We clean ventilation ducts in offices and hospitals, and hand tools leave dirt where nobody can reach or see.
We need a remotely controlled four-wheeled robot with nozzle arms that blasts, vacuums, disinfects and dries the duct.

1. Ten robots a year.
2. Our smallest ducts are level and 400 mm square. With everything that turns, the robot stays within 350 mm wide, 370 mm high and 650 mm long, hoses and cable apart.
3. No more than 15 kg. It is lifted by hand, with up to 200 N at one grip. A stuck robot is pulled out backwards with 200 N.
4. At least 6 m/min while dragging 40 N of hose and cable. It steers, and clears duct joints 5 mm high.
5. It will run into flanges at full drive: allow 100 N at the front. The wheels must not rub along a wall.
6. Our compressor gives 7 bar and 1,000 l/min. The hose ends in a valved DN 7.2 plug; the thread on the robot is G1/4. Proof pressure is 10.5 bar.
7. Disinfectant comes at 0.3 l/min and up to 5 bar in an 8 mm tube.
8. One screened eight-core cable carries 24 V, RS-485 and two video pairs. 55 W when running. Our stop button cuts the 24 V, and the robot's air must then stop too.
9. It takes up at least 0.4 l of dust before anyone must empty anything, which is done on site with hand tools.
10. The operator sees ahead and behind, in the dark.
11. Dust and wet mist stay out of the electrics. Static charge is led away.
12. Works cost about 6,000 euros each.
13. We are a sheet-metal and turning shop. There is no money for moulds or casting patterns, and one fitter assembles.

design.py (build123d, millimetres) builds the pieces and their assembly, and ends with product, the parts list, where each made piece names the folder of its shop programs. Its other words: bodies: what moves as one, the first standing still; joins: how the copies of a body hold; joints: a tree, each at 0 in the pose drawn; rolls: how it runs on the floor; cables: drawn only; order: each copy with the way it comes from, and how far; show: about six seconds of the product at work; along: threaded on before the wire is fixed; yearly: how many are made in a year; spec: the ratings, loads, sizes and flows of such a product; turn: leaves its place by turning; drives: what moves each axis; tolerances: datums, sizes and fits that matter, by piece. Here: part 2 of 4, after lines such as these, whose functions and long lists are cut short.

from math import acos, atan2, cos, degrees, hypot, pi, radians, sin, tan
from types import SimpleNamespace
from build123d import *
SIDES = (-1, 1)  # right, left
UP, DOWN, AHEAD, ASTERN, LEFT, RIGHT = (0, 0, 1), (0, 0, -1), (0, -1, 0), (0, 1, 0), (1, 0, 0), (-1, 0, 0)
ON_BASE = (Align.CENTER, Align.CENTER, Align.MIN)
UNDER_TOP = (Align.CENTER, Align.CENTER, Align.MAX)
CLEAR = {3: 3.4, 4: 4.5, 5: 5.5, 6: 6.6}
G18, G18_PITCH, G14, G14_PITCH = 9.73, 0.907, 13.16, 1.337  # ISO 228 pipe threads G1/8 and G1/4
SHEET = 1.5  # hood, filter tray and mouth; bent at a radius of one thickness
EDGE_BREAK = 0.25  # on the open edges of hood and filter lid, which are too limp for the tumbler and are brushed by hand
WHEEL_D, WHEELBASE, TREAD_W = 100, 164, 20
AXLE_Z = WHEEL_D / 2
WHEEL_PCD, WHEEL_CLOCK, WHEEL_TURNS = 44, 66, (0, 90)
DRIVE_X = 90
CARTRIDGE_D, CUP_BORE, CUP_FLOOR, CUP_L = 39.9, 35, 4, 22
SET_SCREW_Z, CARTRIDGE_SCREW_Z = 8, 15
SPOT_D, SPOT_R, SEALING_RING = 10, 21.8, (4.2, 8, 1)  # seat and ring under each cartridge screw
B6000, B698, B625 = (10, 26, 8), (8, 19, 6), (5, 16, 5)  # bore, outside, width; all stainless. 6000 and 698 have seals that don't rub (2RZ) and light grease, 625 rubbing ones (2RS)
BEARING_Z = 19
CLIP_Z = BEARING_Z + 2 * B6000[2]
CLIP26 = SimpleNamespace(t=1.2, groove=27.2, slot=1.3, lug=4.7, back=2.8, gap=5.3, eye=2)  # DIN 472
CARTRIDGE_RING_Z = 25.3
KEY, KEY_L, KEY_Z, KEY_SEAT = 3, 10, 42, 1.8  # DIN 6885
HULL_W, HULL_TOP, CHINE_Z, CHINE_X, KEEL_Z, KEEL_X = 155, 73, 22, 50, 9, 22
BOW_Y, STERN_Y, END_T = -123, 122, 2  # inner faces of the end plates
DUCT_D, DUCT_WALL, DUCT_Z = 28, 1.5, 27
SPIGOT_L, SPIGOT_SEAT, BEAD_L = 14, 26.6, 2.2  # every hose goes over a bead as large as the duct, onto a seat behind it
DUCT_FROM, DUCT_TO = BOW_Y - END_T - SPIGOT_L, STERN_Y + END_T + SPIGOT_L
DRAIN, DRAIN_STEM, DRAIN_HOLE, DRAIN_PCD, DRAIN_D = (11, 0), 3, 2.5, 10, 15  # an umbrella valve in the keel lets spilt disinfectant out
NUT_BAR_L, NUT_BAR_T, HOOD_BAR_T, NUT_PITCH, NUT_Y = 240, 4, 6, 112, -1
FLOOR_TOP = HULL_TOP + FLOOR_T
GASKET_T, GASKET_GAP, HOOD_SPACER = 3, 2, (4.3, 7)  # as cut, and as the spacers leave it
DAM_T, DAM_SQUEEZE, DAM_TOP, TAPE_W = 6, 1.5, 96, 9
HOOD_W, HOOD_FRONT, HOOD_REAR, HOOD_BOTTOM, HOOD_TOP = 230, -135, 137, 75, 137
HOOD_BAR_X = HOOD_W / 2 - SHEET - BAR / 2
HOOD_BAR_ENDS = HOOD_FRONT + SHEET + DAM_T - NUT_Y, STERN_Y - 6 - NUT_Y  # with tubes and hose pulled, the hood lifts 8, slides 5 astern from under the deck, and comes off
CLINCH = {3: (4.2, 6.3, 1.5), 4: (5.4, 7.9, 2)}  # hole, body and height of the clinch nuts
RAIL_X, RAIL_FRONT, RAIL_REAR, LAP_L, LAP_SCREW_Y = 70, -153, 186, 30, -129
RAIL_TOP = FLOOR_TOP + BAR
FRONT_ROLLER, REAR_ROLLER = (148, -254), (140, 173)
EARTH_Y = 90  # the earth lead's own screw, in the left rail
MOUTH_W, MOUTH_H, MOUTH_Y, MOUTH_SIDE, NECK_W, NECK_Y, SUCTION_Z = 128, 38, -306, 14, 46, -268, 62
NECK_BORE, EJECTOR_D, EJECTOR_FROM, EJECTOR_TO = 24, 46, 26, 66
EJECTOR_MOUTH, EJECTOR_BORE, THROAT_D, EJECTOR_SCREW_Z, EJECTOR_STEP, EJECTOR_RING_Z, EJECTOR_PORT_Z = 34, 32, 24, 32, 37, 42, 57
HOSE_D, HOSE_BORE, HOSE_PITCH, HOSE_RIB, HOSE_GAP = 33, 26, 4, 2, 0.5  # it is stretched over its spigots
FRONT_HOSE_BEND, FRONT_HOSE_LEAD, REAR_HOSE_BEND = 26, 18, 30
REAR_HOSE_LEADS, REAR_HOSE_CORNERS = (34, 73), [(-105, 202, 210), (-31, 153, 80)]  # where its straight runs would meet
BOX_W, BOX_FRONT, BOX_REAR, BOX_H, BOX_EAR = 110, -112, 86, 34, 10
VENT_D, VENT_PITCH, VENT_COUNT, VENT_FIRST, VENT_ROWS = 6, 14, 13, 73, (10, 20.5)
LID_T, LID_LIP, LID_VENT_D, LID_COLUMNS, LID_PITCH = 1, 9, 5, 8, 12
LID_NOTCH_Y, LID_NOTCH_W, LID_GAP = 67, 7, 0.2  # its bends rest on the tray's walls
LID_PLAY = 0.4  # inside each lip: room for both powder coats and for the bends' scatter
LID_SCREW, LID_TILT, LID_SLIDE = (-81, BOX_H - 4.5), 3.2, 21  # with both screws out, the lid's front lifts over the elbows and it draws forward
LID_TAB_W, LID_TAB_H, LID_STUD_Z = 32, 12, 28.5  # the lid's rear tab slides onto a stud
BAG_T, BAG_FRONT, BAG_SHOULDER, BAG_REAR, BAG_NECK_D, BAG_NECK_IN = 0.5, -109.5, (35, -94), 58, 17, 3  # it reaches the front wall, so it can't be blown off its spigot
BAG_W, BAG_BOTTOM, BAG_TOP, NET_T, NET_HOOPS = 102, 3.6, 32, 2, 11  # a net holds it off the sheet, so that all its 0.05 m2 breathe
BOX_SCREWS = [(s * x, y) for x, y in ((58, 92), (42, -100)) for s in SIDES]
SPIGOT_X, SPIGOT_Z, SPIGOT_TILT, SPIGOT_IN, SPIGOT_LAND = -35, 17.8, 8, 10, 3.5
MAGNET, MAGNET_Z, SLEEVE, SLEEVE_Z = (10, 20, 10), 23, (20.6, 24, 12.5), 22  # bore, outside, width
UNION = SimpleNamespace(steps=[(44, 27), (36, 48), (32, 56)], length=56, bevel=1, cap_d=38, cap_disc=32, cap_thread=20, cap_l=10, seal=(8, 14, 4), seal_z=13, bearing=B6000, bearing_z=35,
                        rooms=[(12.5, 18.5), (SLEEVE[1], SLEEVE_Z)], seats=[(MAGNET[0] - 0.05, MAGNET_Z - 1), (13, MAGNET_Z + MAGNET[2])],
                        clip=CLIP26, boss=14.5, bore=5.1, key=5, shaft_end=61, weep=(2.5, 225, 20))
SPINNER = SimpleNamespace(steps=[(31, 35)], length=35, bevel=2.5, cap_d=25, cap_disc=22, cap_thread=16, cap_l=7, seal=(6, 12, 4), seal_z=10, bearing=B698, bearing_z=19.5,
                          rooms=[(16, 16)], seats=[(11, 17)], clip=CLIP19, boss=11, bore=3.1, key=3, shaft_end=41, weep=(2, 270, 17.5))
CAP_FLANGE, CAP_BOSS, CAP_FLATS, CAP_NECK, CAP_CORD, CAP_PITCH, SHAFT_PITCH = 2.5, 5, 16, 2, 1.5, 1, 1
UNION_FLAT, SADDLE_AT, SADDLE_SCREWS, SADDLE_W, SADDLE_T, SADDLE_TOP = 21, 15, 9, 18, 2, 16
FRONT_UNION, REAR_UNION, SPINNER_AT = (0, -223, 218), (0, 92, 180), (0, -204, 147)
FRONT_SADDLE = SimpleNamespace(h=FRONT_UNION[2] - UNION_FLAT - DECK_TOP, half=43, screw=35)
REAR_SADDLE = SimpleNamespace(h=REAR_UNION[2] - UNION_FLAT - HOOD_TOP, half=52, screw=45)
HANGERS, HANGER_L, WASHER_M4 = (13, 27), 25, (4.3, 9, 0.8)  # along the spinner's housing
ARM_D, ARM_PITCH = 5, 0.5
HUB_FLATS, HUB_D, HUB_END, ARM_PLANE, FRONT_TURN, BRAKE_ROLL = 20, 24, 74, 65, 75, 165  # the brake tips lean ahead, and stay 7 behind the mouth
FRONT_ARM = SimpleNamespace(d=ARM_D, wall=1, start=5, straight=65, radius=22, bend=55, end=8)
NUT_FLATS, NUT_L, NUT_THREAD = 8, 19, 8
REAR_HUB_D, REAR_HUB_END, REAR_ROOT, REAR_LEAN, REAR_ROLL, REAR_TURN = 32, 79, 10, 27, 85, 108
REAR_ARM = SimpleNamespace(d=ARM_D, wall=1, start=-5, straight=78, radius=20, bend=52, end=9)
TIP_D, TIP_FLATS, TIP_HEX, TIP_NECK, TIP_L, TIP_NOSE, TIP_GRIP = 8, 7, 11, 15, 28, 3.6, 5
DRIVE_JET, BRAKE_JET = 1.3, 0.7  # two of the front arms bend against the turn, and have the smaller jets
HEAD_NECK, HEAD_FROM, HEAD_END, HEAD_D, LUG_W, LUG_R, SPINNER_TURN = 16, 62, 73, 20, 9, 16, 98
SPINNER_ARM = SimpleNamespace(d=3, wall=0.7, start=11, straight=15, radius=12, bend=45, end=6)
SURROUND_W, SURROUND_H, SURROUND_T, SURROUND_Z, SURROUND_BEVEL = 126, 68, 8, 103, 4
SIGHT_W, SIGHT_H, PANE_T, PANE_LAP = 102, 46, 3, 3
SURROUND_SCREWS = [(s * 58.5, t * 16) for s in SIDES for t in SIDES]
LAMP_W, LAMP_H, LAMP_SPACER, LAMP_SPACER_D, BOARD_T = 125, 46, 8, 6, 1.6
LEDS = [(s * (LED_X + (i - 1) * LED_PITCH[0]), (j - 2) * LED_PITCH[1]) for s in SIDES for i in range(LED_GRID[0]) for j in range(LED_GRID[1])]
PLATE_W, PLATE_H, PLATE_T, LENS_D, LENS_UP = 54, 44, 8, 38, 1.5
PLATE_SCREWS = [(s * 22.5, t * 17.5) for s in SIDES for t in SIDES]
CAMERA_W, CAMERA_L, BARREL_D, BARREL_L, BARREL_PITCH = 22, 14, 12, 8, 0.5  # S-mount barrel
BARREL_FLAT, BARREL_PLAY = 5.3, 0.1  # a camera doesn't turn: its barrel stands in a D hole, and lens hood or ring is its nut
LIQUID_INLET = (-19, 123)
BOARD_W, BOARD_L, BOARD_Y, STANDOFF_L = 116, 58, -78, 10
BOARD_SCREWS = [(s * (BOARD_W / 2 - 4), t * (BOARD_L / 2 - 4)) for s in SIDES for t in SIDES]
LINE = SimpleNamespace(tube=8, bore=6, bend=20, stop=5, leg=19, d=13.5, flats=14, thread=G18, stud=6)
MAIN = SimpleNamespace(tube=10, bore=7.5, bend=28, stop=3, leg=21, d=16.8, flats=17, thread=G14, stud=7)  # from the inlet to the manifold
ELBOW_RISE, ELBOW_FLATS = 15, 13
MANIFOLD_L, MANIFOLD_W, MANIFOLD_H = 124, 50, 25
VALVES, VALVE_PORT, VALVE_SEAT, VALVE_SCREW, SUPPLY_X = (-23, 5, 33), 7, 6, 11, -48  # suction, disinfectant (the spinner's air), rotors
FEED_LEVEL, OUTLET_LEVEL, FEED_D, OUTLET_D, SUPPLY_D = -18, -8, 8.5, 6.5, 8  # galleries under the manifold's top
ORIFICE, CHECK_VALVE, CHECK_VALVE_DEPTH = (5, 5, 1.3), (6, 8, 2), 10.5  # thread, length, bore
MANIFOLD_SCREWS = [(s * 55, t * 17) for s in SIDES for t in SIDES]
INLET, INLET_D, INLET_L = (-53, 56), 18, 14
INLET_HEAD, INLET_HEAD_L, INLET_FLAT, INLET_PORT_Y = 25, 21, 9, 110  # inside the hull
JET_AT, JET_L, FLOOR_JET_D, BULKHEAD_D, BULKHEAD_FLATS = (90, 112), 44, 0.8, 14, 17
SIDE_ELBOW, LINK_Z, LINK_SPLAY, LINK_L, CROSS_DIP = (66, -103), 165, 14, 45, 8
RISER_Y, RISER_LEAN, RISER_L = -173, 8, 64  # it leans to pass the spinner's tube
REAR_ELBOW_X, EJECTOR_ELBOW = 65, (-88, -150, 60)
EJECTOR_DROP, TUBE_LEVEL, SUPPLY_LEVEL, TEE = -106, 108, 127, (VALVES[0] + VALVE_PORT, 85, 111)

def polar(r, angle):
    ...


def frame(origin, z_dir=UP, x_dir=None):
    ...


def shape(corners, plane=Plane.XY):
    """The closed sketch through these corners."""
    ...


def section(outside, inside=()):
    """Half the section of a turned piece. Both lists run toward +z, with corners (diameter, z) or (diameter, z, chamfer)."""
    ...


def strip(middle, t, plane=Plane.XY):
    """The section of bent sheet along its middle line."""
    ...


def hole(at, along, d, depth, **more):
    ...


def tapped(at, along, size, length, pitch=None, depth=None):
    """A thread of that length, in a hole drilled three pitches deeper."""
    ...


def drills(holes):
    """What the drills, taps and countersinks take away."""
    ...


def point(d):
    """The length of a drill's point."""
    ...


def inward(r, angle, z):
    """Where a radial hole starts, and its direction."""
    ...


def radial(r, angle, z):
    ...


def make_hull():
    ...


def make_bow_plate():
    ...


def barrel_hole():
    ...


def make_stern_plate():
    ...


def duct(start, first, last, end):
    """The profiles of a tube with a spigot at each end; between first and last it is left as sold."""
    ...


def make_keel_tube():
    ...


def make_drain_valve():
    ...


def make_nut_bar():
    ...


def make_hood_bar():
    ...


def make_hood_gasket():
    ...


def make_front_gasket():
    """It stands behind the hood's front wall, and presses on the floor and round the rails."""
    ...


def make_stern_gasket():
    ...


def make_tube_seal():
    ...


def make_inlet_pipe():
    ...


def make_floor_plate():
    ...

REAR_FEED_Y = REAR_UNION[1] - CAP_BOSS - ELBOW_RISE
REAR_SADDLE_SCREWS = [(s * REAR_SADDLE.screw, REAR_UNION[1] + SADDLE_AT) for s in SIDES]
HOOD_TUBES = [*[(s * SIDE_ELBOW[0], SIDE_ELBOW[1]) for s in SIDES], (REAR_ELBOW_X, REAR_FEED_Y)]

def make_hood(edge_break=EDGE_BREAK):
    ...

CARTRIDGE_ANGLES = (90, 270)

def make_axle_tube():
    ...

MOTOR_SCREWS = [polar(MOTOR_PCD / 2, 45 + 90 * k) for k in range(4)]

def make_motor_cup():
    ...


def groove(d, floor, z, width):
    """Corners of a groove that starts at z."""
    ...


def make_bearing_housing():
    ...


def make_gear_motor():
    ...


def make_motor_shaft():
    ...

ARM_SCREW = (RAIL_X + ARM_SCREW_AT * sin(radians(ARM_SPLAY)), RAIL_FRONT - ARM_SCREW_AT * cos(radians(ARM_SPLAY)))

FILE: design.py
def make_hose(corners, bend):
    """Corrugated hose through these corners, from the first."""
    with BuildLine() as line:
        FilletPolyline(*[Vector(p) - Vector(corners[0]) for p in corners], radius=bend)
    path = line.wire()
    steps = 2 * round(path.length / HOSE_PITCH)
    planes, across = [], Vector(LEFT)
    for k in range(steps + 1):
        way = path % (k / steps)
        across = (across - way * across.dot(way)).normalized()
        planes.append(Plane(path @ (k / steps), x_dir=across, z_dir=way))
    outer = [Wire.make_circle(HOSE_D / 2 - HOSE_RIB * (k % 2), p) for k, p in enumerate(planes)]
    inner = [Wire.make_circle(HOSE_BORE / 2 + HOSE_RIB * (1 - k % 2), p) for k, p in enumerate(planes)]
    walls = [f for rings in (outer, inner) for f in Solid.make_loft(rings, ruled=True).faces() if len(f.edges()) > 1]
    with BuildPart() as hose:
        add(Solid(Shell([*walls, Face(outer[0], [inner[0]]), Face(outer[-1], [inner[-1]])])).fix())
    return hose.part


SPIGOT_WAY = (0, *polar(1, SPIGOT_TILT))
SPIGOT_AT = Vector(SPIGOT_X, BOX_REAR - SHEET / 2, HOOD_TOP + SPIGOT_Z)
FRONT_HOSE = [(0, NECK_Y + EJECTOR_TO + HOSE_GAP, SUCTION_Z), (0, NECK_Y + EJECTOR_TO + SPIGOT_L + FRONT_HOSE_LEAD, SUCTION_Z), (0, DUCT_FROM - FRONT_HOSE_LEAD, DUCT_Z), (0, BOW_Y - END_T - HOSE_GAP, DUCT_Z)]
REAR_HOSE = [*[SPIGOT_AT + Vector(SPIGOT_WAY) * (SPIGOT_LAND + HOSE_GAP + lead) for lead in (0, REAR_HOSE_LEADS[0])], *REAR_HOSE_CORNERS,
             *[(0, STERN_Y + END_T + HOSE_GAP + lead, DUCT_Z) for lead in (REAR_HOSE_LEADS[1], 0)]]


def make_front_hose():
    return make_hose(FRONT_HOSE, FRONT_HOSE_BEND)


def make_rear_hose():
    return make_hose(REAR_HOSE, REAR_HOSE_BEND)


def make_hose_clip():
    with BuildPart() as clip:
        with Locations((0, 0, 0), (0, 0, HOSE_PITCH)):
            Torus(HOSE_D / 2 - 0.8, 0.9)
        extrude(shape([(HOSE_D / 2 - 0.4, 3), (HOSE_D / 2 + 11, 7), (HOSE_D / 2 + 10.5, 8.4), (HOSE_D / 2 - 0.7, 4.4)], Plane.XY.offset(-0.4)), amount=HOSE_PITCH + 0.8, dir=UP)  # the ear that opens it
    return clip.part


def make_filter_tray():
    x, z, y, bend = (BOX_W - SHEET) / 2, SHEET / 2, BOX_FRONT + SHEET / 2, 2 * SHEET
    with BuildPart() as tray:
        extrude(strip([(-x, BOX_H), (-x, z), (x, z), (x, BOX_H)], SHEET, Plane.XZ.offset(-BOX_REAR)), amount=BOX_REAR - BOX_FRONT - bend, dir=AHEAD)
        extrude(strip([(y, BOX_H), (y, z), (y + 10, z)], SHEET, Plane.YZ), amount=BOX_W / 2 - bend, both=True)
        with Locations(*[(s * x, BOX_FRONT + bend / 2, BOX_H) for s in SIDES]):
            Box(SHEET, bend, BOX_H - bend - 1, align=UNDER_TOP)
        with BuildSketch():  # the foot behind the end plate
            with Locations((0, BOX_REAR)):
                Rectangle(BOX_W - 2 * bend - 2, 2 * SHEET)
            with Locations((0, BOX_REAR + SHEET + BOX_EAR / 2 - 0.25)):
                RectangleRounded(2 * abs(BOX_SCREWS[0][0]) + BOX_EAR, BOX_EAR - 0.5, 2)
        extrude(amount=SHEET)
        with Locations(*BOX_SCREWS):
            Cylinder(CLEAR[4] / 2, 2 * SHEET, mode=Mode.SUBTRACT)
        with BuildSketch(Plane.YZ):
            with Locations(*[(VENT_FIRST - k * VENT_PITCH, row) for k in range(VENT_COUNT) for row in VENT_ROWS]):
                Circle(VENT_D / 2)
            with Locations(LID_SCREW):
                Circle(CLINCH[3][0] / 2)
        extrude(amount=BOX_W, both=True, mode=Mode.SUBTRACT)
    return tray.part


def make_filter_end():
    half = BOX_W / 2 - SHEET
    with BuildPart() as plate:
        extrude(shape([(half, BOX_H), (-half, BOX_H), (-half, SHEET, -SHEET), (half, SHEET, -SHEET)]), amount=SHEET, dir=UP)
        with BuildSketch():
            with Locations((SPIGOT_X, SPIGOT_Z)):
                SlotCenterToCenter(0.6, DUCT_D + 0.2, rotation=90)
            with Locations((0, LID_STUD_Z)):
                Circle(1.5)
        extrude(amount=SHEET, mode=Mode.SUBTRACT)
    return plate.part


FILTER_SPIGOT = duct(-SPIGOT_IN, -SPIGOT_LAND, SPIGOT_LAND, SPIGOT_LAND + SPIGOT_L)


def make_filter_spigot():
    with BuildPart() as tube:
        revolve(section(*FILTER_SPIGOT), Axis.Z)
    return tube.part


LID_HOLES = [hole((s * (BOX_W / 2 + LID_T + LID_PLAY), *LID_SCREW), (-s, 0, 0), CLEAR[3], 2) for s in SIDES]


def make_filter_lid(edge_break=EDGE_BREAK):
    x, z, y = (BOX_W + LID_T) / 2 + LID_PLAY, BOX_H + LID_GAP + LID_T / 2, BOX_REAR - SHEET - 1
    top, rear = z + LID_T / 2, y - 1.5 * LID_T
    with BuildPart() as lid:
        extrude(strip([(-x, top - LID_LIP - 1), (-x, z), (x, z), (x, top - LID_LIP - 1)], LID_T, Plane.XZ.offset(-rear)), amount=rear - BOX_FRONT, dir=AHEAD)
        with Locations(*[(s * x, LID_NOTCH_Y, top) for s in SIDES]):
            Box(7, LID_NOTCH_W, BOX_H, align=UNDER_TOP, mode=Mode.SUBTRACT)
        with BuildSketch(Plane.XY.offset(top)):
            with Locations((0, VENT_FIRST - (VENT_COUNT - 1) * VENT_PITCH / 2)):
                with GridLocations(LID_PITCH, VENT_PITCH, LID_COLUMNS, VENT_COUNT):
                    Circle(LID_VENT_D / 2)
        extrude(amount=-LID_T, mode=Mode.SUBTRACT)
        if edge_break:
            cut_faces = lid.faces().filter_by(lambda face: any(abs(edge.length - LID_T) < 0.01 for edge in face.edges()))
            chamfer(cut_faces.edges().filter_by(lambda edge: edge.length > LID_T + 0.1), edge_break)
        extrude(strip([(y, top - LID_TAB_H), (y, z), (y - 5, z)], LID_T, Plane.YZ), amount=LID_TAB_W / 2, both=True)
        with Locations((0, y, LID_STUD_Z)):
            Cylinder(2, 2 * LID_T, rotation=(90, 0, 0), mode=Mode.SUBTRACT)
        add(drills(LID_HOLES), mode=Mode.SUBTRACT)
    return lid.part


BAG_Z = (BAG_BOTTOM + BAG_TOP) / 2


def bag_outline(inset):
    half, front, nose, shoulder, rear = [size - inset for size in (BAG_W / 2, -BAG_FRONT, BAG_SHOULDER[0], -BAG_SHOULDER[1], BAG_REAR)]
    return shape([(-half, -shoulder), (-nose, -shoulder), (-nose, -front), (nose, -front), (nose, -shoulder), (half, -shoulder), (half, rear), (-half, rear)], Plane.XY.offset(BAG_Z))


def make_filter_bag():
    bead, root = BEAD_L - SPIGOT_IN, BAG_REAR - BAG_NECK_IN - SPIGOT_AT.Y
    neck = [(BAG_NECK_D, root), (BAG_NECK_D, root + 2 * BAG_NECK_IN), (DUCT_D, -SPIGOT_IN), (DUCT_D, bead), (SPIGOT_SEAT, bead + 0.3), (SPIGOT_SEAT, -SPIGOT_LAND)]
    place = frame(SPIGOT_AT - Vector(0, 0, HOOD_TOP), SPIGOT_WAY)
    with BuildPart() as bag:
        extrude(bag_outline(0), amount=BAG_TOP - BAG_Z, both=True)
        revolve(place * section([(d + 2 * BAG_T, z) for d, z in neck]), place.z_axis)  # its elastic collar lies behind the spigot's bead
        extrude(bag_outline(BAG_T), amount=BAG_TOP - BAG_Z - BAG_T, both=True, mode=Mode.SUBTRACT)
        revolve(place * section(neck), place.z_axis, mode=Mode.SUBTRACT)
    return bag.part


def make_bag_net():
    """Strands along the bag, and hoops over them."""
    w, h, strand = BAG_W + NET_T, BAG_TOP - BAG_BOTTOM + NET_T, NET_T / 2
    first = VENT_FIRST - 1.5 * VENT_PITCH
    with BuildPart() as net:
        with BuildSketch(*[Plane.XZ.offset(k * VENT_PITCH - first) for k in range(NET_HOOPS)]):
            with Locations((0, BAG_Z)):
                RectangleRounded(w + NET_T, h + NET_T, 3)
                RectangleRounded(w - 0.2, h - 0.2, 2, mode=Mode.SUBTRACT)
        extrude(amount=strand, both=True)
        with BuildSketch(Plane.XZ.offset(-first - strand)):
            with Locations((0, BAG_Z)):
                with GridLocations(LID_PITCH, h - strand, LID_COLUMNS - 1, 2):
                    Rectangle(NET_T, strand)
                with GridLocations(w - strand, 10, 2, 2):
                    Rectangle(strand, NET_T)
        extrude(amount=(NET_HOOPS - 1) * VENT_PITCH + NET_T)
    return net.part


# ---- Rotary unions

def clip_z(u):
    return u.bearing_z + 2 * u.bearing[2]


def housing_profile(u):
    outside, z = [], 0
    for d, to in u.steps:
        outside += [(d, z, u.bevel if z == 0 else 0), (d, to, u.bevel)]
        z = to
    tail, seal_d, seal_w = u.seal
    wall, core = u.seal_z + seal_w, u.cap_thread - CAP_PITCH
    bores = [(tail + 0.6, wall), *u.rooms, (u.bearing[1], u.bearing_z)]
    steps = [corner for (before, _), (d, z) in zip(bores, bores[1:]) for corner in ((before, z, 0.3), (d, z))]
    return outside, [(u.cap_thread + 0.8, 0, 0.3), (u.cap_thread + 0.8, CAP_NECK), (u.cap_thread, CAP_NECK), (u.cap_thread, u.cap_l + 1), (core, u.cap_l + 1), (core, u.seal_z - 0.5), (seal_d, u.seal_z - 0.5, 0.4), (seal_d, wall),
                     bores[0], steps[0][:2], *steps[1:], *groove(u.bearing[1], u.clip.groove, clip_z(u), u.clip.slot), (u.bearing[1], u.length, 0.5)]


def weep_hole(u):
    (d, angle, z), r = u.weep, u.steps[0][0] / 2
    return hole(*inward(r, angle, z), d, r - u.rooms[0][0] / 2 + 0.5)


UNION_HOLES = [*[tapped((0, -UNION_FLAT, SADDLE_AT + s * SADDLE_SCREWS / 2), (0, 1, 0), 4, 5.3, depth=6.5) for s in SIDES], weep_hole(UNION)]
SPINNER_HOLES = [*[tapped(*inward(SPINNER.steps[0][0] / 2, 90, z), 4, length, depth=length + 1.1) for z, length in zip(HANGERS, (6, 8))], weep_hole(SPINNER)]


def make_union_housing():
    with BuildPart() as housing:
        revolve(section(*housing_profile(UNION)), Axis.Z)
        with Locations((0, -UNION_FLAT - 5, 0)):  # seat for the saddle
            Box(30, 10, UNION.length, align=ON_BASE, mode=Mode.SUBTRACT)
        add(drills(UNION_HOLES), mode=Mode.SUBTRACT)
    return housing.part


def make_spinner_housing():
    with BuildPart() as housing:
        revolve(section(*housing_profile(SPINNER)), Axis.Z)
        add(drills(SPINNER_HOLES), mode=Mode.SUBTRACT)
    return housing.part


def cap_profile(u):
    """The O-ring lies in the thread's relief, and is squeezed in the housing's mouth."""
    neck = u.cap_thread - 1.6
    return ([(18, -CAP_BOSS, 0.4), (18, -CAP_FLANGE), (u.cap_disc, -CAP_FLANGE, 0.3), (u.cap_disc, 1 - CAP_FLANGE), (u.cap_d, 1 - CAP_FLANGE, 0.4), (u.cap_d, 0),
             (neck, 0), (neck, CAP_NECK), (u.cap_thread, CAP_NECK), (u.cap_thread, u.cap_l, 0.7)],
            [(G18, -CAP_BOSS), (G18, u.cap_l)])


def make_cap(u):
    with BuildPart() as cap:
        revolve(section(*cap_profile(u)), Axis.Z)
        with Locations(*[(s * (CAP_FLATS / 2 + 5), 0, -CAP_FLANGE) for s in SIDES]):
            Box(10, 20, CAP_BOSS, align=UNDER_TOP, mode=Mode.SUBTRACT)
    return cap.part


def make_union_cap():
    return make_cap(UNION)


def make_spinner_cap():
    return make_cap(SPINNER)


def shaft_profile(u):
    tail, d, start = u.seal[0], u.bearing[0], u.seal_z - 1
    seats = [(tail, start), *u.seats, (d, u.bearing_z)]
    steps = [corner for (before, _), (size, z) in zip(seats, seats[1:]) for corner in ((before, z), (size, z, 0.5 if size > before else 0))]
    return [(tail, start, 0.6), *steps, (d, u.shaft_end, 0.6)], [(u.bore, start), (u.bore, u.shaft_end)]


def make_shaft(u):
    with BuildPart() as shaft:
        revolve(section(*shaft_profile(u)), Axis.Z)
        with BuildSketch(Plane.XY.offset(u.seal_z - 1)):
            RegularPolygon(u.key / 2, 6, major_radius=False)
        extrude(amount=u.key, mode=Mode.SUBTRACT)
    return shaft.part


def make_union_shaft():
    return make_shaft(UNION)


def make_spinner_shaft():
    return make_shaft(SPINNER)


BRAKE_SLEEVE = ([(SLEEVE[1] - 0.05, 0, 0.4), (SLEEVE[1] - 0.05, SLEEVE[2], 0.4)], [(SLEEVE[0], 0), (SLEEVE[0], SLEEVE[2], 0.3)])


def make_brake_sleeve():
    with BuildPart() as sleeve:
        revolve(section(*BRAKE_SLEEVE), Axis.Z)
    return sleeve.part


def saddle_holes(size):
    return [hole((0, s * SADDLE_SCREWS / 2, size.h), DOWN, CLEAR[4], SADDLE_T + 1) for s in SIDES]


def make_saddle(size):
    top, low, knee = size.h - SADDLE_T / 2, SADDLE_T / 2, SADDLE_TOP / 2 + size.h - SADDLE_T
    with BuildPart() as saddle:
        extrude(strip([(-size.half, low), (-knee, low), (-SADDLE_TOP / 2, top), (SADDLE_TOP / 2, top), (knee, low), (size.half, low)], SADDLE_T, Plane.XZ), amount=SADDLE_W / 2, both=True)
        with Locations(*[(s * size.screw, 0) for s in SIDES]):
            Hole(CLEAR[4] / 2)
        add(drills(saddle_holes(size)), mode=Mode.SUBTRACT)
    return saddle.part


def make_front_saddle():
    return make_saddle(FRONT_SADDLE)


def make_rear_saddle():
    return make_saddle(REAR_SADDLE)


# ---- Rotors

def hub_bore(u, to):
    """The shaft's thread, and the drilled room beyond it that feeds the arms."""
    d = u.bearing[0]
    return [(d, clip_z(u)), (d, u.shaft_end + 2), (d - SHAFT_PITCH, u.shaft_end + 2), (d - SHAFT_PITCH, to), (0, to + point(d - SHAFT_PITCH))]


HUB_DISC, HUB_SPOT = UNION.length + 1, 2.4
FRONT_HUB = ([(UNION.boss, clip_z(UNION), 0.3), (UNION.boss, HUB_DISC), (28, HUB_DISC), (28, HUB_DISC + 2, 0.4), (HUB_D, HUB_DISC + 2), (HUB_D, HUB_END, 0.6)],
             [*hub_bore(UNION, 68), (0, HUB_END - HUB_SPOT / 2), (HUB_SPOT, HUB_END)])
FRONT_HUB_HOLES = [tapped(*inward(HUB_FLATS / 2, 90 * k, ARM_PLANE), ARM_D, 7.5, ARM_PITCH, 9) for k in range(4)]


def make_front_hub():
    with BuildPart() as hub:
        revolve(section(*FRONT_HUB), Axis.Z)
        with BuildSketch(Plane.XY.offset(HUB_DISC + 2)):
            Circle(HUB_D)
            Rectangle(HUB_FLATS, HUB_FLATS, mode=Mode.SUBTRACT)
        extrude(amount=HUB_END, mode=Mode.SUBTRACT)
        add(drills(FRONT_HUB_HOLES), mode=Mode.SUBTRACT)
    return hub.part


REAR_NOSE = 11
REAR_HUB = ([(UNION.boss, clip_z(UNION), 0.3), (UNION.boss, HUB_DISC), (REAR_HUB_D, HUB_DISC, 0.5), (REAR_HUB_D, REAR_HUB_END - 3), (2 * REAR_NOSE - 2, REAR_HUB_END)],
            [*hub_bore(UNION, 71)[:-1], (6, 71 + point(3)), (6, REAR_HUB_END)])
REAR_ARM_SEATS = [Rot(0, 0, 120 * k) * Pos(REAR_ROOT, 0, REAR_HUB_END - (REAR_ROOT - REAR_NOSE / 2) * tan(radians(REAR_LEAN))) * Rot(0, REAR_LEAN, 0) for k in range(3)]
REAR_HUB_HOLES = [tapped(seat.position, -seat.z_axis.direction, ARM_D, 7, ARM_PITCH, 12) for seat in REAR_ARM_SEATS]


def make_rear_hub():
    with BuildPart() as hub:
        revolve(section(*REAR_HUB), Axis.Z)
        with Locations(*REAR_ARM_SEATS):  # a facet for each arm's nut
            Box(REAR_HUB_D, REAR_HUB_D + 2, 10, align=ON_BASE, mode=Mode.SUBTRACT)
        add(drills(REAR_HUB_HOLES), mode=Mode.SUBTRACT)
    return hub.part


SPINNER_PLANE = (HEAD_FROM + HEAD_END) / 2
SPINNER_HEAD = ([(SPINNER.boss, clip_z(SPINNER)), (SPINNER.boss, SPINNER.length + 1), (HEAD_NECK, SPINNER.length + 1, 0.4), (HEAD_NECK, HEAD_FROM), (2 * LUG_R + 2, HEAD_FROM), (2 * LUG_R + 2, HEAD_END)],
                [*hub_bore(SPINNER, 69), (0, HEAD_END)])
SPINNER_HEAD_HOLES = [tapped(*inward(LUG_R, a, SPINNER_PLANE), 3, 6, depth=14) for a in (0, 180)]


def head_outline():
    with BuildSketch() as outline:
        Circle(HEAD_D / 2)
        Rectangle(2 * LUG_R, LUG_W)
        fillet([v for v in outline.vertices() if abs(v.X) < HEAD_D / 2], 4)
    return outline.sketch


def make_spinner_head():
    with BuildPart() as head:
        revolve(section(*SPINNER_HEAD), Axis.Z)
        extrude(head_outline(), amount=HEAD_END, mode=Mode.INTERSECT)
        add(drills(SPINNER_HEAD_HOLES), mode=Mode.SUBTRACT)
    return head.part


def arm_end(arm):
    """The place of an arm's outer end; its z points along the jet."""
    way = Vector(*polar(1, arm.bend))
    return frame(Vector(arm.start + arm.straight + arm.radius * way.Y, arm.radius * (1 - way.X)) + way * arm.end, way, UP)


def make_arm(arm):
    with BuildPart() as tube:
        with BuildLine():
            first = Line((arm.start, 0), (arm.start + arm.straight, 0))
            bend = JernArc(first @ 1, (1, 0), arm.radius, arm.bend)
            Line(bend @ 1, arm_end(arm).position)
        with BuildSketch(Plane.YZ.offset(arm.start)):
            Circle(arm.d / 2)
            Circle(arm.d / 2 - arm.wall, mode=Mode.SUBTRACT)
        sweep()
    return tube.part


def make_front_arm():
    return make_arm(FRONT_ARM)


def make_rear_arm():
    return make_arm(REAR_ARM)


def make_spinner_arm():
    return make_arm(SPINNER_ARM)


ARM_NUT = ([(NUT_FLATS, 0), (NUT_FLATS + 2, 0.5), (NUT_FLATS + 2, 13), (6.5, NUT_L)], [(ARM_D, 0), (ARM_D, NUT_THREAD), (ARM_D + 0.2, NUT_THREAD), (ARM_D + 0.2, NUT_L)])


def make_arm_nut():
    with BuildPart() as nut:
        revolve(section(*ARM_NUT), Axis.Z)
        with BuildSketch():
            RegularPolygon(NUT_FLATS / 2, 6, major_radius=False)
        extrude(amount=NUT_L, mode=Mode.INTERSECT)
    return nut.part


def tip_profile(jet):
    core, passage, floor, throat = ARM_D - ARM_PITCH, 2.2, TIP_GRIP + 2.5, TIP_L - 5
    return ([(TIP_D, 0, 0.6), (TIP_D, TIP_HEX - 1), (TIP_NOSE + 1, TIP_NECK), (TIP_NOSE, TIP_L)],
            [(ARM_D, 0), (ARM_D, TIP_GRIP + 1), (core, TIP_GRIP + 1), (core, floor), (passage, floor + point(core - passage)), (passage, throat), (jet, throat + point(passage - jet)), (jet, TIP_L)])


def make_tip(jet):
    with BuildPart() as tip:
        revolve(section(*tip_profile(jet)), Axis.Z)
        with BuildSketch():
            RegularPolygon(TIP_FLATS / 2, 6, major_radius=False)
        extrude(amount=TIP_L, mode=Mode.INTERSECT)
    return tip.part


def make_drive_tip():
    return make_tip(DRIVE_JET)


def make_brake_tip():
    return make_tip(BRAKE_JET)


# The fitting's collet catches in the groove.
FLOOR_JET = ([(LINE.tube, 0, 0.5), *groove(LINE.tube, LINE.tube - 0.6, LINE.leg - LINE.stop - 3, 2), (LINE.tube, JET_L - 6), (5, JET_L)],
             [(4, 0), (4, JET_L - 5), (FLOOR_JET_D, JET_L - 5 + point(4 - FLOOR_JET_D)), (FLOOR_JET_D, JET_L)])


def make_floor_jet():
    with BuildPart() as jet:
        revolve(section(*FLOOR_JET), Axis.Z)
    return jet.part


# ---- Manifold, valves and fittings

def port(at, along, depth, checked=False):
    """A G1/8 port, and the gallery behind it; checked: tapped for the check valve."""
    gallery = tapped(at, along, CHECK_VALVE[0], CHECK_VALVE_DEPTH + CHECK_VALVE[1] + 1.5, depth=depth) if checked else hole(at, along, OUTLET_D, depth)
    return [tapped(at, along, G18, LINE.stud + 1.5, G18_PITCH, 9), gallery]


# Ports as (x, side): ejector and floor jets, spinner and disinfectant inlet, front and rear rotor.
PORTS = [(x + VALVE_PORT, s) for x in VALVES for s in SIDES]
MANIFOLD_HOLES = [*[h for x, s in PORTS for h in port((x, s * MANIFOLD_W / 2, OUTLET_LEVEL), (0, -s, 0), MANIFOLD_W / 2 + 2, (x, s) == PORTS[3])],
                  tapped((SUPPLY_X, 0, 0), DOWN, G14, MAIN.stud + 2, G14_PITCH, MAIN.stud + 4.5), hole((SUPPLY_X, 0, 0), DOWN, SUPPLY_D, -FEED_LEVEL), *port((-MANIFOLD_L / 2, 0, FEED_LEVEL), LEFT, 20)[:1],
                  *[hole((x + VALVE_PORT, 0, 0), DOWN, VALVE_SEAT, -OUTLET_LEVEL) for x in VALVES],
                  *[hole((x - VALVE_PORT, 0, 0), DOWN, VALVE_SEAT, -FEED_LEVEL) for x in VALVES[::2]], tapped((VALVES[1] - VALVE_PORT, 0, 0), DOWN, ORIFICE[0], ORIFICE[1] + 2, depth=-FEED_LEVEL),
                  *[tapped((x, s * VALVE_SCREW, 0), DOWN, 3, 7) for x in VALVES for s in SIDES], *[tapped((*p, 0), DOWN, 4, 9) for p in MANIFOLD_SCREWS],
                  hole((-MANIFOLD_L / 2, 0, FEED_LEVEL), LEFT, FEED_D, MANIFOLD_L / 2 + VALVES[2] - VALVE_PORT + 3.5)]


def make_manifold():
    with BuildPart() as block:
        Box(MANIFOLD_L, MANIFOLD_W, MANIFOLD_H, align=UNDER_TOP)
        add(drills(MANIFOLD_HOLES), mode=Mode.SUBTRACT)
    return block.part


VALVE_BASE, VALVE_H = 6, 42


def make_valve():
    with BuildPart() as valve:
        with BuildSketch():
            RectangleRounded(24, 30, 2)
        extrude(amount=VALVE_BASE)
        with BuildSketch(Plane.XY.offset(VALVE_BASE)):  # coil
            RectangleRounded(22, 15, 3)
        extrude(amount=VALVE_H - VALVE_BASE - 4)
        Cylinder(4.5, VALVE_H, align=ON_BASE)
        with GridLocations(0, 2 * VALVE_SCREW, 1, 2):
            Hole(CLEAR[3] / 2)
        with GridLocations(2 * VALVE_PORT, 0, 2, 1):
            Cylinder(VALVE_SEAT / 2, 2 * VALVE_BASE, mode=Mode.SUBTRACT)
        with BuildSketch(Plane.XY.offset(1.5)):  # the way over the seat, as it is with the coil on
            SlotCenterToCenter(2 * VALVE_PORT, VALVE_SEAT + 0.5)
        extrude(amount=VALVE_SEAT, mode=Mode.SUBTRACT)
    return valve.part


def socket_bore(size):
    return [(size.tube, size.stop), (size.tube, size.leg - 3), (size.tube + 2.8, size.leg - 3), (size.tube + 2.8, size.leg - 1.5), (size.tube + 2, size.leg - 1.5), (size.tube + 2, size.leg)]


def make_socket(size=LINE):
    """A push-in socket along z; the release collar is caught in its mouth."""
    neck = size.tube + 2.5
    with BuildPart() as socket:
        revolve(section([(neck, 0), (neck, size.stop), (size.d, size.stop + 1.5), (size.d, size.leg, 0.4)], [(size.bore, 0), (size.bore, size.stop), *socket_bore(size)]), Axis.Z)
    return socket.part


def make_collar(size=LINE):
    with BuildPart() as collar:
        revolve(section([*socket_bore(size)[2:-1], (size.tube + 2, size.leg + 0.6), (size.d - 0.2, size.leg + 0.6), (size.d - 0.2, size.leg + 3, 0.4)],
                        [(size.tube - 0.09, z) for z in (size.leg - 3, size.leg + 3)]), Axis.Z)  # its collet grips
    return collar.part


def make_junction(ways):
    """Sockets that meet in a ball."""
    with BuildPart() as fitting:
        Sphere(5.9, rotation=(45, 20, 0))
        with Locations(*[frame((0, 0, 0), way) for way in ways]):
            add(make_socket())
            Cylinder(LINE.bore / 2, LINE.leg, align=ON_BASE, mode=Mode.SUBTRACT)
            with Locations((0, 0, LINE.stop)):
                Cylinder(LINE.tube / 2, LINE.leg, align=ON_BASE, mode=Mode.SUBTRACT)
        Sphere(3.6, rotation=(45, 20, 0), mode=Mode.SUBTRACT)
    return fitting.part


def make_elbow():
    return make_junction([UP, LEFT])


def make_tee():
    return make_junction([UP, LEFT, RIGHT])


def make_stud_elbow():
    with BuildPart() as elbow:
        revolve(section([(G18, -LINE.stud, 0.6), (G18, 2), (11.6, 2), (11.6, ELBOW_RISE + 5.8, -3), (0, ELBOW_RISE + 5.8)]), Axis.Z)
        with BuildSketch():
            RegularPolygon(ELBOW_FLATS / 2, 6, major_radius=False)
        extrude(amount=5)
        with Locations(frame((0, 0, ELBOW_RISE), LEFT)):
            add(make_socket())
            Cylinder(LINE.bore / 2, LINE.leg, align=ON_BASE, mode=Mode.SUBTRACT)
            with Locations((0, 0, LINE.stop)):
                Cylinder(LINE.tube / 2, LINE.leg, align=ON_BASE, mode=Mode.SUBTRACT)
        with Locations((0, 0, ELBOW_RISE + 3.4)):
            Cylinder(3.2, 2 * ELBOW_RISE, align=UNDER_TOP, mode=Mode.SUBTRACT)
    return elbow.part


def make_stud_fitting(size=LINE):
    with BuildPart() as fitting:
        add(make_socket(size))
        revolve(section([(size.thread, -size.stud, 0.6), (size.thread, 0)]), Axis.Z)
        with BuildSketch():
            RegularPolygon(size.flats / 2, 6, major_radius=False)
            Circle(size.tube / 2 + 1, mode=Mode.SUBTRACT)
        extrude(amount=5)
        Hole(size.bore / 2)
    return fitting.part


BULKHEAD_OUT, BULKHEAD_IN = 4, 4  # where its outer and inner sockets start, both measured outward from the panel's face


def make_bulkhead(out=BULKHEAD_OUT):
    with BuildPart() as fitting:
        with Locations((0, 0, out)):
            add(make_socket())
        with BuildSketch():
            RegularPolygon(BULKHEAD_FLATS / 2, 6, major_radius=False)
        extrude(amount=3)
        revolve(section([(BULKHEAD_D, -LINE.leg + BULKHEAD_IN), (BULKHEAD_D, 0), (LINE.d, 0), (LINE.d, out + LINE.stop + 1.5)]), Axis.Z)
        revolve(section([*[(d, BULKHEAD_IN - z) for d, z in socket_bore(LINE)[::-1]], (LINE.bore, BULKHEAD_IN - LINE.stop),
                         (LINE.bore, out + LINE.stop), (LINE.tube, out + LINE.stop), (LINE.tube, out + LINE.leg)]), Axis.Z, mode=Mode.SUBTRACT)
    return fitting.part


def make_coupling():
    """The robot's half is the socket. The hose's plug has a valve too, so a hose that comes off is shut. The valves aren't drawn"""
    with BuildPart() as coupling:
        revolve(section([(19, 0), (19, 14), (24, 14, 0.8), (24, 41, 0.8), (21, 41), (21, 46, 0.8)], [(G14, 0), (G14, 11), (7.2, 11), (7.2, 26), (12, 26), (12, 46, 0.6)]), Axis.Z)
        with BuildSketch():
            RegularPolygon(10, 6, major_radius=False)
            Circle(9, mode=Mode.SUBTRACT)
        extrude(amount=11)
    return coupling.part


def make_tube(points, size):
    """Polyurethane tube through these corners; each end stops short of its fitting's middle."""
    points = [Vector(p) - Vector(points[0]) for p in points]
    way = points[1].normalized()
    points[0], points[-1] = way * size.stop, points[-1] - (points[-1] - points[-2]).normalized() * size.stop
    with BuildPart() as tube:
        with BuildLine():
            FilletPolyline(*points, radius=size.bend) if len(points) > 2 else Line(*points)
        with BuildSketch(Plane(points[0], z_dir=way)):
            Circle(size.tube / 2)
            Circle(size.bore / 2, mode=Mode.SUBTRACT)
        sweep()
    return tube.part


# ---- Cameras, lamps and boards

SURROUND_HOLES = [tapped((*p, 0), UP, 3, 5.7, depth=6.5) for p in SURROUND_SCREWS]
SIGHT_R = 3.5


def surround_blank():
    with BuildPart() as surround:
        with BuildSketch():
            RectangleRounded(SURROUND_W, SURROUND_H, 2)
            RectangleRounded(SIGHT_W, SIGHT_H, SIGHT_R, mode=Mode.SUBTRACT)
        extrude(amount=SURROUND_T)
    return surround.part


def make_camera_surround():
    with BuildPart() as surround:
        add(surround_blank())
        chamfer(surround.faces().sort_by(Axis.Z)[-1].inner_wires()[0].edges(), SURROUND_BEVEL)
        with BuildSketch():
            RectangleRounded(SIGHT_W + 2 * PANE_LAP, SIGHT_H + 2 * PANE_LAP, SIGHT_R)
        extrude(amount=PANE_T + 0.1, mode=Mode.SUBTRACT)
        add(drills(SURROUND_HOLES), mode=Mode.SUBTRACT)
    return surround.part

def make_camera_window():
    with BuildPart() as pane:
        with BuildSketch():
            RectangleRounded(SIGHT_W + 2 * PANE_LAP - 0.8, SIGHT_H + 2 * PANE_LAP - 0.8, SIGHT_R)
        extrude(amount=PANE_T)
    return pane.part


PLATE_HOLES = [tapped((*p, 0), UP, 3, 5.2, depth=6) for p in PLATE_SCREWS]


def make_camera_plate():
    with BuildPart() as plate:
        with BuildSketch():
            RectangleRounded(PLATE_W, PLATE_H, 1)
            with Locations((0, LENS_UP)):
                Circle(LENS_D / 2, mode=Mode.SUBTRACT)
        extrude(amount=PLATE_T)
        add(drills(PLATE_HOLES), mode=Mode.SUBTRACT)
    return plate.part


LENS_HOOD = ([(LENS_D - 0.2, 0, 0.4), (LENS_D - 0.2, PLATE_T)], [(BARREL_D, 0), (BARREL_D, 4), (23, 4), (25, 6), (31, 6), (35, PLATE_T)])


def make_lens_hood():
    with BuildPart() as hood:
        revolve(section(*LENS_HOOD), Axis.Z)
    return hood.part


def make_camera():
    with BuildPart() as camera:
        Box(CAMERA_W, CAMERA_W, CAMERA_L, align=UNDER_TOP)
        revolve(section([(BARREL_D, 0), (BARREL_D, BARREL_L, 0.4)], [(0, 0), (0, BARREL_L - 0.3), (4, BARREL_L - 0.3, -6), (8, BARREL_L - 1), (9, BARREL_L)]), Axis.Z)
        with Locations((BARREL_FLAT + 1, 0, 0)):
            Box(2, BARREL_D, BARREL_L, align=ON_BASE, mode=Mode.SUBTRACT)
    return camera.part


LED_LEADS, LED_HOLE, LAMP_PLUG = 2.54, 0.9, (0, 17.5)


def make_lamp_board():
    with BuildPart() as board:
        with BuildSketch():
            RectangleRounded(LAMP_W, LAMP_H, 1)
            with Locations((0, LENS_UP)):
                add(barrel_hole(), mode=Mode.SUBTRACT)
            with Locations(*SURROUND_SCREWS, *PLATE_SCREWS):
                Circle(1.6, mode=Mode.SUBTRACT)
            with Locations(*[(x + s * LED_LEADS / 2, y) for x, y in LEDS for s in SIDES]):
                Circle(LED_HOLE / 2, mode=Mode.SUBTRACT)
        extrude(amount=BOARD_T)
    return board.part


def make_led():
    with BuildPart() as led:
        revolve(section([(5.8, 0), (5.8, 1), (5, 1), (5, 8.6, -2.4), (0, 8.6)]), Axis.Z)
        with GridLocations(LED_LEADS, 0, 2, 1):
            Box(0.5, 0.5, 3, align=UNDER_TOP)
    return led.part


def make_rear_lamp():
    with BuildPart() as lamp:
        revolve(section([(6, -9), (6, 0), (26, 0), (26, 5, 0.5)]), Axis.Z)
        with Locations((0, 0, 5.4), *[(*polar(r, 360 * k / n), 5.4) for r, n in ((5.1, 6), (10, 12)) for k in range(n)]):
            Sphere(2.3)
    return lamp.part


def make_tether_socket():
    with BuildPart() as plug:
        revolve(section([(13, -16), (13, -9), (16, -9), (16, 0), (22, 0), (22, 3, 1), (16, 3), (16, 8, 0.5)], [(0, -16), (0, 1), (13, 1), (13, 8)]), Axis.Z)
        with Locations((0, 0, 1)):
            with PolarLocations(4, 8):
                Cylinder(0.5, 5, align=ON_BASE)
    return plug.part


LUG_T, LUG_L, LUG_D = 1.6, 14, 4.2  # palm, reach from the screw, barrel


def make_earth_lug():
    with BuildPart() as lug:
        with BuildSketch():
            SlotCenterPoint((2.5, 0), (0, 0), 8)
            Circle(4.3 / 2, mode=Mode.SUBTRACT)
        extrude(amount=LUG_T)
        with BuildSketch(Plane.YZ.offset(LUG_L)):
            with Locations((0, LUG_D / 2)):
                Circle(LUG_D / 2)
                Circle(1.3, mode=Mode.SUBTRACT)
        extrude(amount=-LUG_L / 2)
    return lug.part


def make_control_board():
    with BuildPart() as board:
        with BuildSketch():
            RectangleRounded(BOARD_W, BOARD_L, 2)
            with Locations(*BOARD_SCREWS):
                Circle(1.6, mode=Mode.SUBTRACT)
        extrude(amount=BOARD_T)
    return board.part


# ---- Standard parts

def make_screw(outline, key, top):
    with BuildPart() as screw:
        revolve(section(outline), Axis.Z)
        with BuildSketch(Plane.XY.offset(top)):
            RegularPolygon(key / 2, 6, major_radius=False)
        extrude(amount=-0.55 * key, mode=Mode.SUBTRACT)
    return screw.part


def make_cap_screw(d, length):
    head = {3: 5.5, 4: 7}[d]
    return make_screw([(d, -length, 0.1 * d), (d, 0), (head, 0), (head, d, 0.1 * d)], {3: 2.5, 4: 3}[d], d)


def make_low_screw(d, length):
    return make_screw([(d, -length, 0.1 * d), (d, 0), (1.7 * d, 0), (1.7 * d, 0.7 * d, 0.1 * d)], 0.6 * d, 0.7 * d)


def make_button_screw(d, length):
    return make_screw([(d, -length, 0.1 * d), (d, 0), (1.9 * d, 0), (1.9 * d, 0.08 * d), (1.4 * d, 0.44 * d, -0.6 * d), (0.78 * d, 0.55 * d)], {3: 2, 4: 2.5, 5: 3}[d], 0.55 * d)


def make_sunk_screw(d, length):
    return make_screw([(d, -length, 0.1 * d), (d, -0.62 * d), (2.24 * d, 0)], 0.625 * d, 0)


def make_set_screw(d, length):
    return make_screw([(d, -length, 0.11 * d), (d, 0)], d / 2, 0)


def make_insert(d, length, bore):
    # an orifice or bleed plug, or a check valve as it is when open
    with BuildPart() as insert:
        add(make_set_screw(d, length))
        Hole(bore / 2)
    return insert.part


def make_nut(d, flats, height):
    with BuildPart() as nut:
        with BuildSketch():
            RegularPolygon(flats / 2, 6, major_radius=False)
            Circle(d / 2, mode=Mode.SUBTRACT)
        extrude(amount=height)
    return nut.part


def make_ring(bore, d, width):
    with BuildPart() as ring:
        Cylinder(d / 2, width, align=ON_BASE)
        Hole(bore / 2)
    return ring.part


def make_inner_ring(bore, d, width):
    with BuildPart() as ring:
        revolve(section([(bore + 0.32 * (d - bore), z) for z in (0, width)], [(bore, 0, 0.3), (bore, width, 0.3)]), Axis.Z)
    return ring.part


def make_outer_ring(bore, d, width):
    with BuildPart() as ring:
        revolve(section([(d, 0, 0.3), (d, width, 0.3)], [(bore + 0.32 * (d - bore) + 0.6, z) for z in (0, width)]), Axis.Z)
    return ring.part


def make_lip_seal(bore, d, width):
    """Its open side faces -z."""
    with BuildPart() as seal:
        revolve(shape([(d / 2, 0), (d / 2, width), (bore / 2 + 0.6, width), (bore / 2, width / 2), (bore / 2, 0.6), (bore / 2 + 1, 0.6), (bore / 2 + 1.3, width - 1.2), (d / 2 - 1, width - 1.2), (d / 2 - 1, 0)], Plane.XZ), Axis.Z)
    return seal.part


def make_o_ring(bore, cord):
    with BuildPart() as ring:
        Torus((bore + cord) / 2, cord / 2)
    return ring.part


def make_circlip(clip):
    r = clip.groove / 2
    with BuildPart() as ring:
        with BuildSketch():
            Circle(r)
            with Locations((0, -0.2 * clip.back)):
                Circle(r - 0.8 * clip.back, mode=Mode.SUBTRACT)
            with Locations((0, -r)):
                Rectangle(clip.gap + 4 * clip.eye, 2 * clip.lug)
                Rectangle(clip.gap, 2 * r, mode=Mode.SUBTRACT)
            Circle(r, mode=Mode.INTERSECT)
        extrude(amount=clip.t)
    return ring.part


def make_key():
    with BuildPart() as key:
        with BuildSketch():
            SlotOverall(KEY_L, KEY)
        extrude(amount=KEY)
    return key.part


def make_clinch_nut(size):
    shank, body, height = CLINCH[size]
    with BuildPart() as nut:
        revolve(section([(shank, -0.9), (shank, 0), (body, 0), (body, height)], [(size, -0.9), (size, height)]), Axis.Z)
    return nut.part


def make_stud(d, length):
    with BuildPart() as stud:
        revolve(section([(d, 0), (d, length, 0.12 * d)]), Axis.Z)
    return stud.part


def make_standoff():
    with BuildPart() as standoff:
        add(make_nut(3, 5.5, STANDOFF_L))
        revolve(section([(3, -5), (3, STANDOFF_L - 7)]), Axis.Z)
    return standoff.part


# ---- Where things stand

DRIVES = [frame((s * DRIVE_X, t * WHEELBASE / 2, AXLE_Z), (s, 0, 0), UP) for s in SIDES for t in SIDES]
WHEEL_NAMES = ["front right wheel", "rear right wheel", "front left wheel", "rear left wheel"]
AXLES = [place * Rot(0, 0, turn) for place, turn in zip(DRIVES, 2 * WHEEL_TURNS)]
ROLLERS = [(s * x, y) for x, y in (FRONT_ROLLER, REAR_ROLLER) for s in SIDES]
ROLLER_NAMES = ["front right roller", "front left roller", "rear right roller", "rear left roller"]
UNIONS = [frame(FRONT_UNION, AHEAD, LEFT), frame(REAR_UNION, ASTERN, RIGHT)]
LOW_UNION = frame(SPINNER_AT, AHEAD, LEFT)
FRONT_ROTOR, REAR_ROTOR, LOW_ROTOR = UNIONS[0] * Rot(0, 0, FRONT_TURN), UNIONS[1] * Rot(0, 0, REAR_TURN), LOW_UNION * Rot(0, 0, SPINNER_TURN)
FRONT_ARMS = [FRONT_ROTOR * Rot(0, 0, 90 * k) * Pos(0, 0, ARM_PLANE) * Rot(BRAKE_ROLL * (k % 2), 0, 0) for k in range(4)]
REAR_ARMS = [REAR_ROTOR * seat * Rot(0, 0, REAR_ROLL) * Location(Plane(origin=(0, 0, 0), x_dir=UP, z_dir=ASTERN)) for seat in REAR_ARM_SEATS]
SPINNER_ARMS = [LOW_ROTOR * Rot(0, 0, a) * Pos(0, 0, SPINNER_PLANE) for a in (0, 180)]
TIPS = [place * arm_end(arm) * Pos(0, 0, -TIP_GRIP) for places, arm in ((FRONT_ARMS, FRONT_ARM), (REAR_ARMS, REAR_ARM)) for place in places]
EJECTOR = frame((0, NECK_Y, SUCTION_Z), ASTERN, RIGHT)
SURROUND = frame((0, HOOD_FRONT, SURROUND_Z), AHEAD, LEFT)
LAMP = SURROUND * Pos(0, 0, -SHEET - LAMP_SPACER - BOARD_T)
STERN_FACE = STERN_Y + END_T


def on_stern(at, y=STERN_FACE, way=ASTERN):
    return frame((at[0], y, at[1]), way, LEFT)


# The tubes run from the middle of one fitting to the middle of the next.
PORT_ELBOWS = [frame((x, s * MANIFOLD_W / 2, HULL_TOP + OUTLET_LEVEL), (0, s, 0), UP) for x, s in PORTS]
STUD_ELBOWS = [*PORT_ELBOWS, frame((-EJECTOR_D / 2, NECK_Y + EJECTOR_PORT_Z, SUCTION_Z), RIGHT, ASTERN), frame((0, REAR_UNION[1] - CAP_BOSS, REAR_UNION[2]), AHEAD, LEFT)]
CORNERS = [tuple((place * Pos(0, 0, ELBOW_RISE)).position) for place in STUD_ELBOWS]
STUD_FITTINGS = [place * Pos(0, 0, -CAP_BOSS) * Rot(180, 0, 0) for place in (UNIONS[0], LOW_UNION)]
SUPPLY_SEATS = [(INLET[0], INLET_PORT_Y, INLET[1] + INLET_FLAT), (SUPPLY_X, 0, HULL_TOP)]
SUPPLY_FITTINGS = [Pos(*seat) for seat in SUPPLY_SEATS]
JETS = [frame((s * JET_AT[0], JET_AT[1], HULL_TOP), DOWN, LEFT) for s in SIDES]
RIGHT_SIDE, LEFT_SIDE = [(s * SIDE_ELBOW[0], SIDE_ELBOW[1], LINK_Z) for s in SIDES]
RIGHT_CORNER, LEFT_BEND = [Vector(side) + Vector(*polar(LINK_L, 270 - s * LINK_SPLAY)) for s, side in zip(SIDES, (RIGHT_SIDE, LEFT_SIDE))]
CROSS_WAY, SPINNER_BEND = (Rot(0, 0, LINK_SPLAY) * Rot(0, CROSS_DIP, 0)).x_axis.direction, STUD_FITTINGS[1].position + Vector(ASTERN) * (LINE.leg + 8)
SPINNER_CORNER = RIGHT_CORNER + CROSS_WAY * (SPINNER_BEND - RIGHT_CORNER).dot(CROSS_WAY)
RISER = Pos(0, RISER_Y, FRONT_UNION[2]) * Rot(0, -RISER_LEAN, 0)
RISER_TOP, RISER_FOOT = RISER.position, (RISER * Pos(0, 0, -RISER_L)).position
LEFT_CORNER = RISER_FOOT + RISER.x_axis.direction * 2 * LINE.bend
REAR_CORNER = (REAR_ELBOW_X, REAR_FEED_Y, REAR_UNION[2])
HOSE_CLIPS = [frame(FRONT_HOSE[0], ASTERN, RIGHT) * Rot(0, 0, 15), frame(FRONT_HOSE[-1], AHEAD, LEFT), frame(REAR_HOSE[-1], ASTERN, UP)]
EARTH = frame((RAIL_X, EARTH_Y, RAIL_TOP), UP, RIGHT)


def arch(a, b, z=TUBE_LEVEL):
    return [a, (*a[:2], z), (*b[:2], z), b]


TUBES = {
    "Supply tube": arch(*SUPPLY_SEATS, SUPPLY_LEVEL),
    "Liquid tube": [(LIQUID_INLET[0], STERN_FACE + BULKHEAD_IN, LIQUID_INLET[1]), (LIQUID_INLET[0], 98, LIQUID_INLET[1]), (*CORNERS[3][:2], LIQUID_INLET[1]), CORNERS[3]],
    "Ejector feed": [*arch(CORNERS[0], (EJECTOR_ELBOW[0], CORNERS[0][1]))[:-1], *[(EJECTOR_ELBOW[0], EJECTOR_DROP, z) for z in (TUBE_LEVEL, EJECTOR_ELBOW[2])], EJECTOR_ELBOW],
    "Jet feed": [CORNERS[1], (*CORNERS[1][:2], TEE[2]), TEE],
    **{f"{name} jet tube": [TEE, (s * 62, *TEE[1:]), (s * JET_AT[0], JET_AT[1], TEE[2]), (s * JET_AT[0], JET_AT[1], HULL_TOP - BULKHEAD_IN)] for s, name in zip(SIDES, ("Right", "Left"))},
    "Spinner feed": arch(CORNERS[2], RIGHT_SIDE),
    "Front rotor feed": arch(CORNERS[4], LEFT_SIDE),
    "Rear rotor feed": arch(CORNERS[5], REAR_CORNER),
    "Right link tube": [RIGHT_SIDE, RIGHT_CORNER],
    "Right cross tube": [RIGHT_CORNER, SPINNER_CORNER],
    "Spinner tube": [SPINNER_CORNER, SPINNER_BEND, STUD_FITTINGS[1].position],
    "Left link tube": [LEFT_SIDE, LEFT_BEND, LEFT_CORNER, RISER_FOOT],
    "Riser tube": [RISER_FOOT, RISER_TOP],
    "Front union tube": [RISER_TOP, STUD_FITTINGS[0].position],
    "Rear union tube": [REAR_CORNER, CORNERS[7]],
    "Ejector tube": [EJECTOR_ELBOW, (CORNERS[6][0], EJECTOR_ELBOW[1], SUCTION_Z), CORNERS[6]],
}
ELBOW_TUBES = [("Spinner feed", "Right link tube"), ("Right link tube", "Right cross tube"), ("Right cross tube", "Spinner tube"), ("Front rotor feed", "Left link tube"),
               ("Left link tube", "Riser tube"), ("Riser tube", "Front union tube"), ("Rear rotor feed", "Rear union tube"), ("Ejector feed", "Ejector tube")]
ELBOWS = [frame(TUBES[a][-1], Vector(TUBES[a][-2]) - Vector(TUBES[a][-1]), Vector(TUBES[b][1]) - Vector(TUBES[b][0])) for a, b in ELBOW_TUBES]
TO_X = Rot(0, 90, 0)  # turns a collar from a fitting's z onto its x


def laid(name, size=LINE):
    return Pos(*TUBES[name][0]) * make_tube(TUBES[name], size)


def copies(piece, places):
    return [place * piece for place in places]


def each(places, *offsets):
    return [place * offset for place in places for offset in offsets]


def at_z(points, z, way=UP):
    return [frame((*p, z), way, LEFT) for p in points]


def flat(points, z=0.0, turn=0):
    return [Pos(*p, z) * Rot(turn, 0, 0) for p in points]


def bearings(z, size):
    return Pos(0, 0, z), Pos(0, 0, z + size[2])


if __name__ == "__main__":
    collar = make_collar()
    bar_screws = [[(s * x, NUT_Y + k * NUT_PITCH) for s in SIDES for k in (-1, 0, 1)] for x in (RAIL_X, HOOD_BAR_X)]
    arm_screws = [(s * ARM_SCREW[0], ARM_SCREW[1]) for s in SIDES]
    hangers = [(0, SPINNER_AT[1] - z) for z in HANGERS]
    board_screws = [(x, BOARD_Y + y) for x, y in BOARD_SCREWS]
    assembly = Compound(children=[
        make_hull(),  # Hull-1
        frame((0, BOW_Y, 0), AHEAD, LEFT) * make_bow_plate(),  # Bow plate-1
        frame((0, STERN_FACE, 0), AHEAD, LEFT) * make_stern_plate(),  # Stern plate-1
        frame((0, DUCT_FROM, DUCT_Z), ASTERN) * make_keel_tube(),  # Keel tube-1
        on_stern(INLET) * make_inlet_pipe(),  # Inlet pipe-1
        Pos(*DRAIN, KEEL_Z) * make_drain_valve(),  # Drain valve-1
        *copies(make_axle_tube(), DRIVES),  # Axle tube
        *copies(make_nut_bar(), [Pos(s * RAIL_X, NUT_Y, HULL_TOP - NUT_BAR_T) for s in SIDES]),  # Nut bar
        Pos(0, 0, HULL_TOP) * make_floor_plate(),  # Floor plate-1
        make_hood(),  # Hood-1
        *copies(make_hood_bar(), [Pos(s * HOOD_BAR_X, NUT_Y, FLOOR_TOP + GASKET_GAP) for s in SIDES]),  # Hood bar
        *copies(make_hood_gasket(), [Pos(s * HOOD_BAR_X, NUT_Y, FLOOR_TOP + GASKET_GAP - GASKET_T) for s in SIDES]),  # Hood gasket
        *copies(make_ring(*HOOD_SPACER, GASKET_GAP), at_z(bar_screws[1], FLOOR_TOP)),  # Hood spacer
        frame((0, HOOD_FRONT + SHEET + DAM_T, 0), AHEAD, LEFT) * make_front_gasket(),  # Front gasket-1
        frame((0, NUT_Y + HOOD_BAR_ENDS[1] + TAPE_W, 0), AHEAD, LEFT) * make_stern_gasket(),  # Stern gasket-1
        *copies(make_tube_seal(), at_z(HOOD_TUBES, HOOD_TOP - SHEET, DOWN) + at_z([(EJECTOR_ELBOW[0], EJECTOR_DROP)], FLOOR_TOP)),  # Tube seal
        *copies(make_button_screw(4, 10), at_z(bar_screws[1], HULL_TOP, DOWN)),  # Hood screw
        *copies(make_clinch_nut(4), at_z(BOX_SCREWS + REAR_SADDLE_SCREWS, HOOD_TOP - SHEET, DOWN)),  # Clinch nut

        *copies(make_gear_motor(), DRIVES),  # Gear motor
        *copies(make_motor_shaft(), AXLES),  # Gear motor shaft
        *copies(make_motor_cup(), DRIVES),  # Motor cup
        *copies(make_cap_screw(3, 10), each(DRIVES, *flat(MOTOR_SCREWS, CUP_FLOOR))),  # Motor screw
        *copies(make_bearing_housing(), DRIVES),  # Bearing housing
        *copies(make_o_ring(36, 2), each(DRIVES, Pos(0, 0, CARTRIDGE_RING_Z))),  # Cartridge O-ring
        *copies(make_ring(*SEALING_RING), each(DRIVES, *[radial(SPOT_R, a, CARTRIDGE_SCREW_Z) for a in CARTRIDGE_ANGLES])),  # Sealing ring
        *copies(make_button_screw(4, 12), each(DRIVES, *[radial(SPOT_R + SEALING_RING[2], a, CARTRIDGE_SCREW_Z) for a in CARTRIDGE_ANGLES])),  # Cartridge screw
        *copies(make_inner_ring(*B6000), each(DRIVES, *bearings(BEARING_Z, B6000)) + each(UNIONS, *bearings(UNION.bearing_z, B6000))),  # Bearing inner ring
        *copies(make_outer_ring(*B6000), each(DRIVES, *bearings(BEARING_Z, B6000)) + each(UNIONS, *bearings(UNION.bearing_z, B6000))),  # Bearing outer ring
        *copies(make_circlip(CLIP26), each(DRIVES, Pos(0, 0, CLIP_Z)) + each(UNIONS, Pos(0, 0, clip_z(UNION)))),  # Circlip
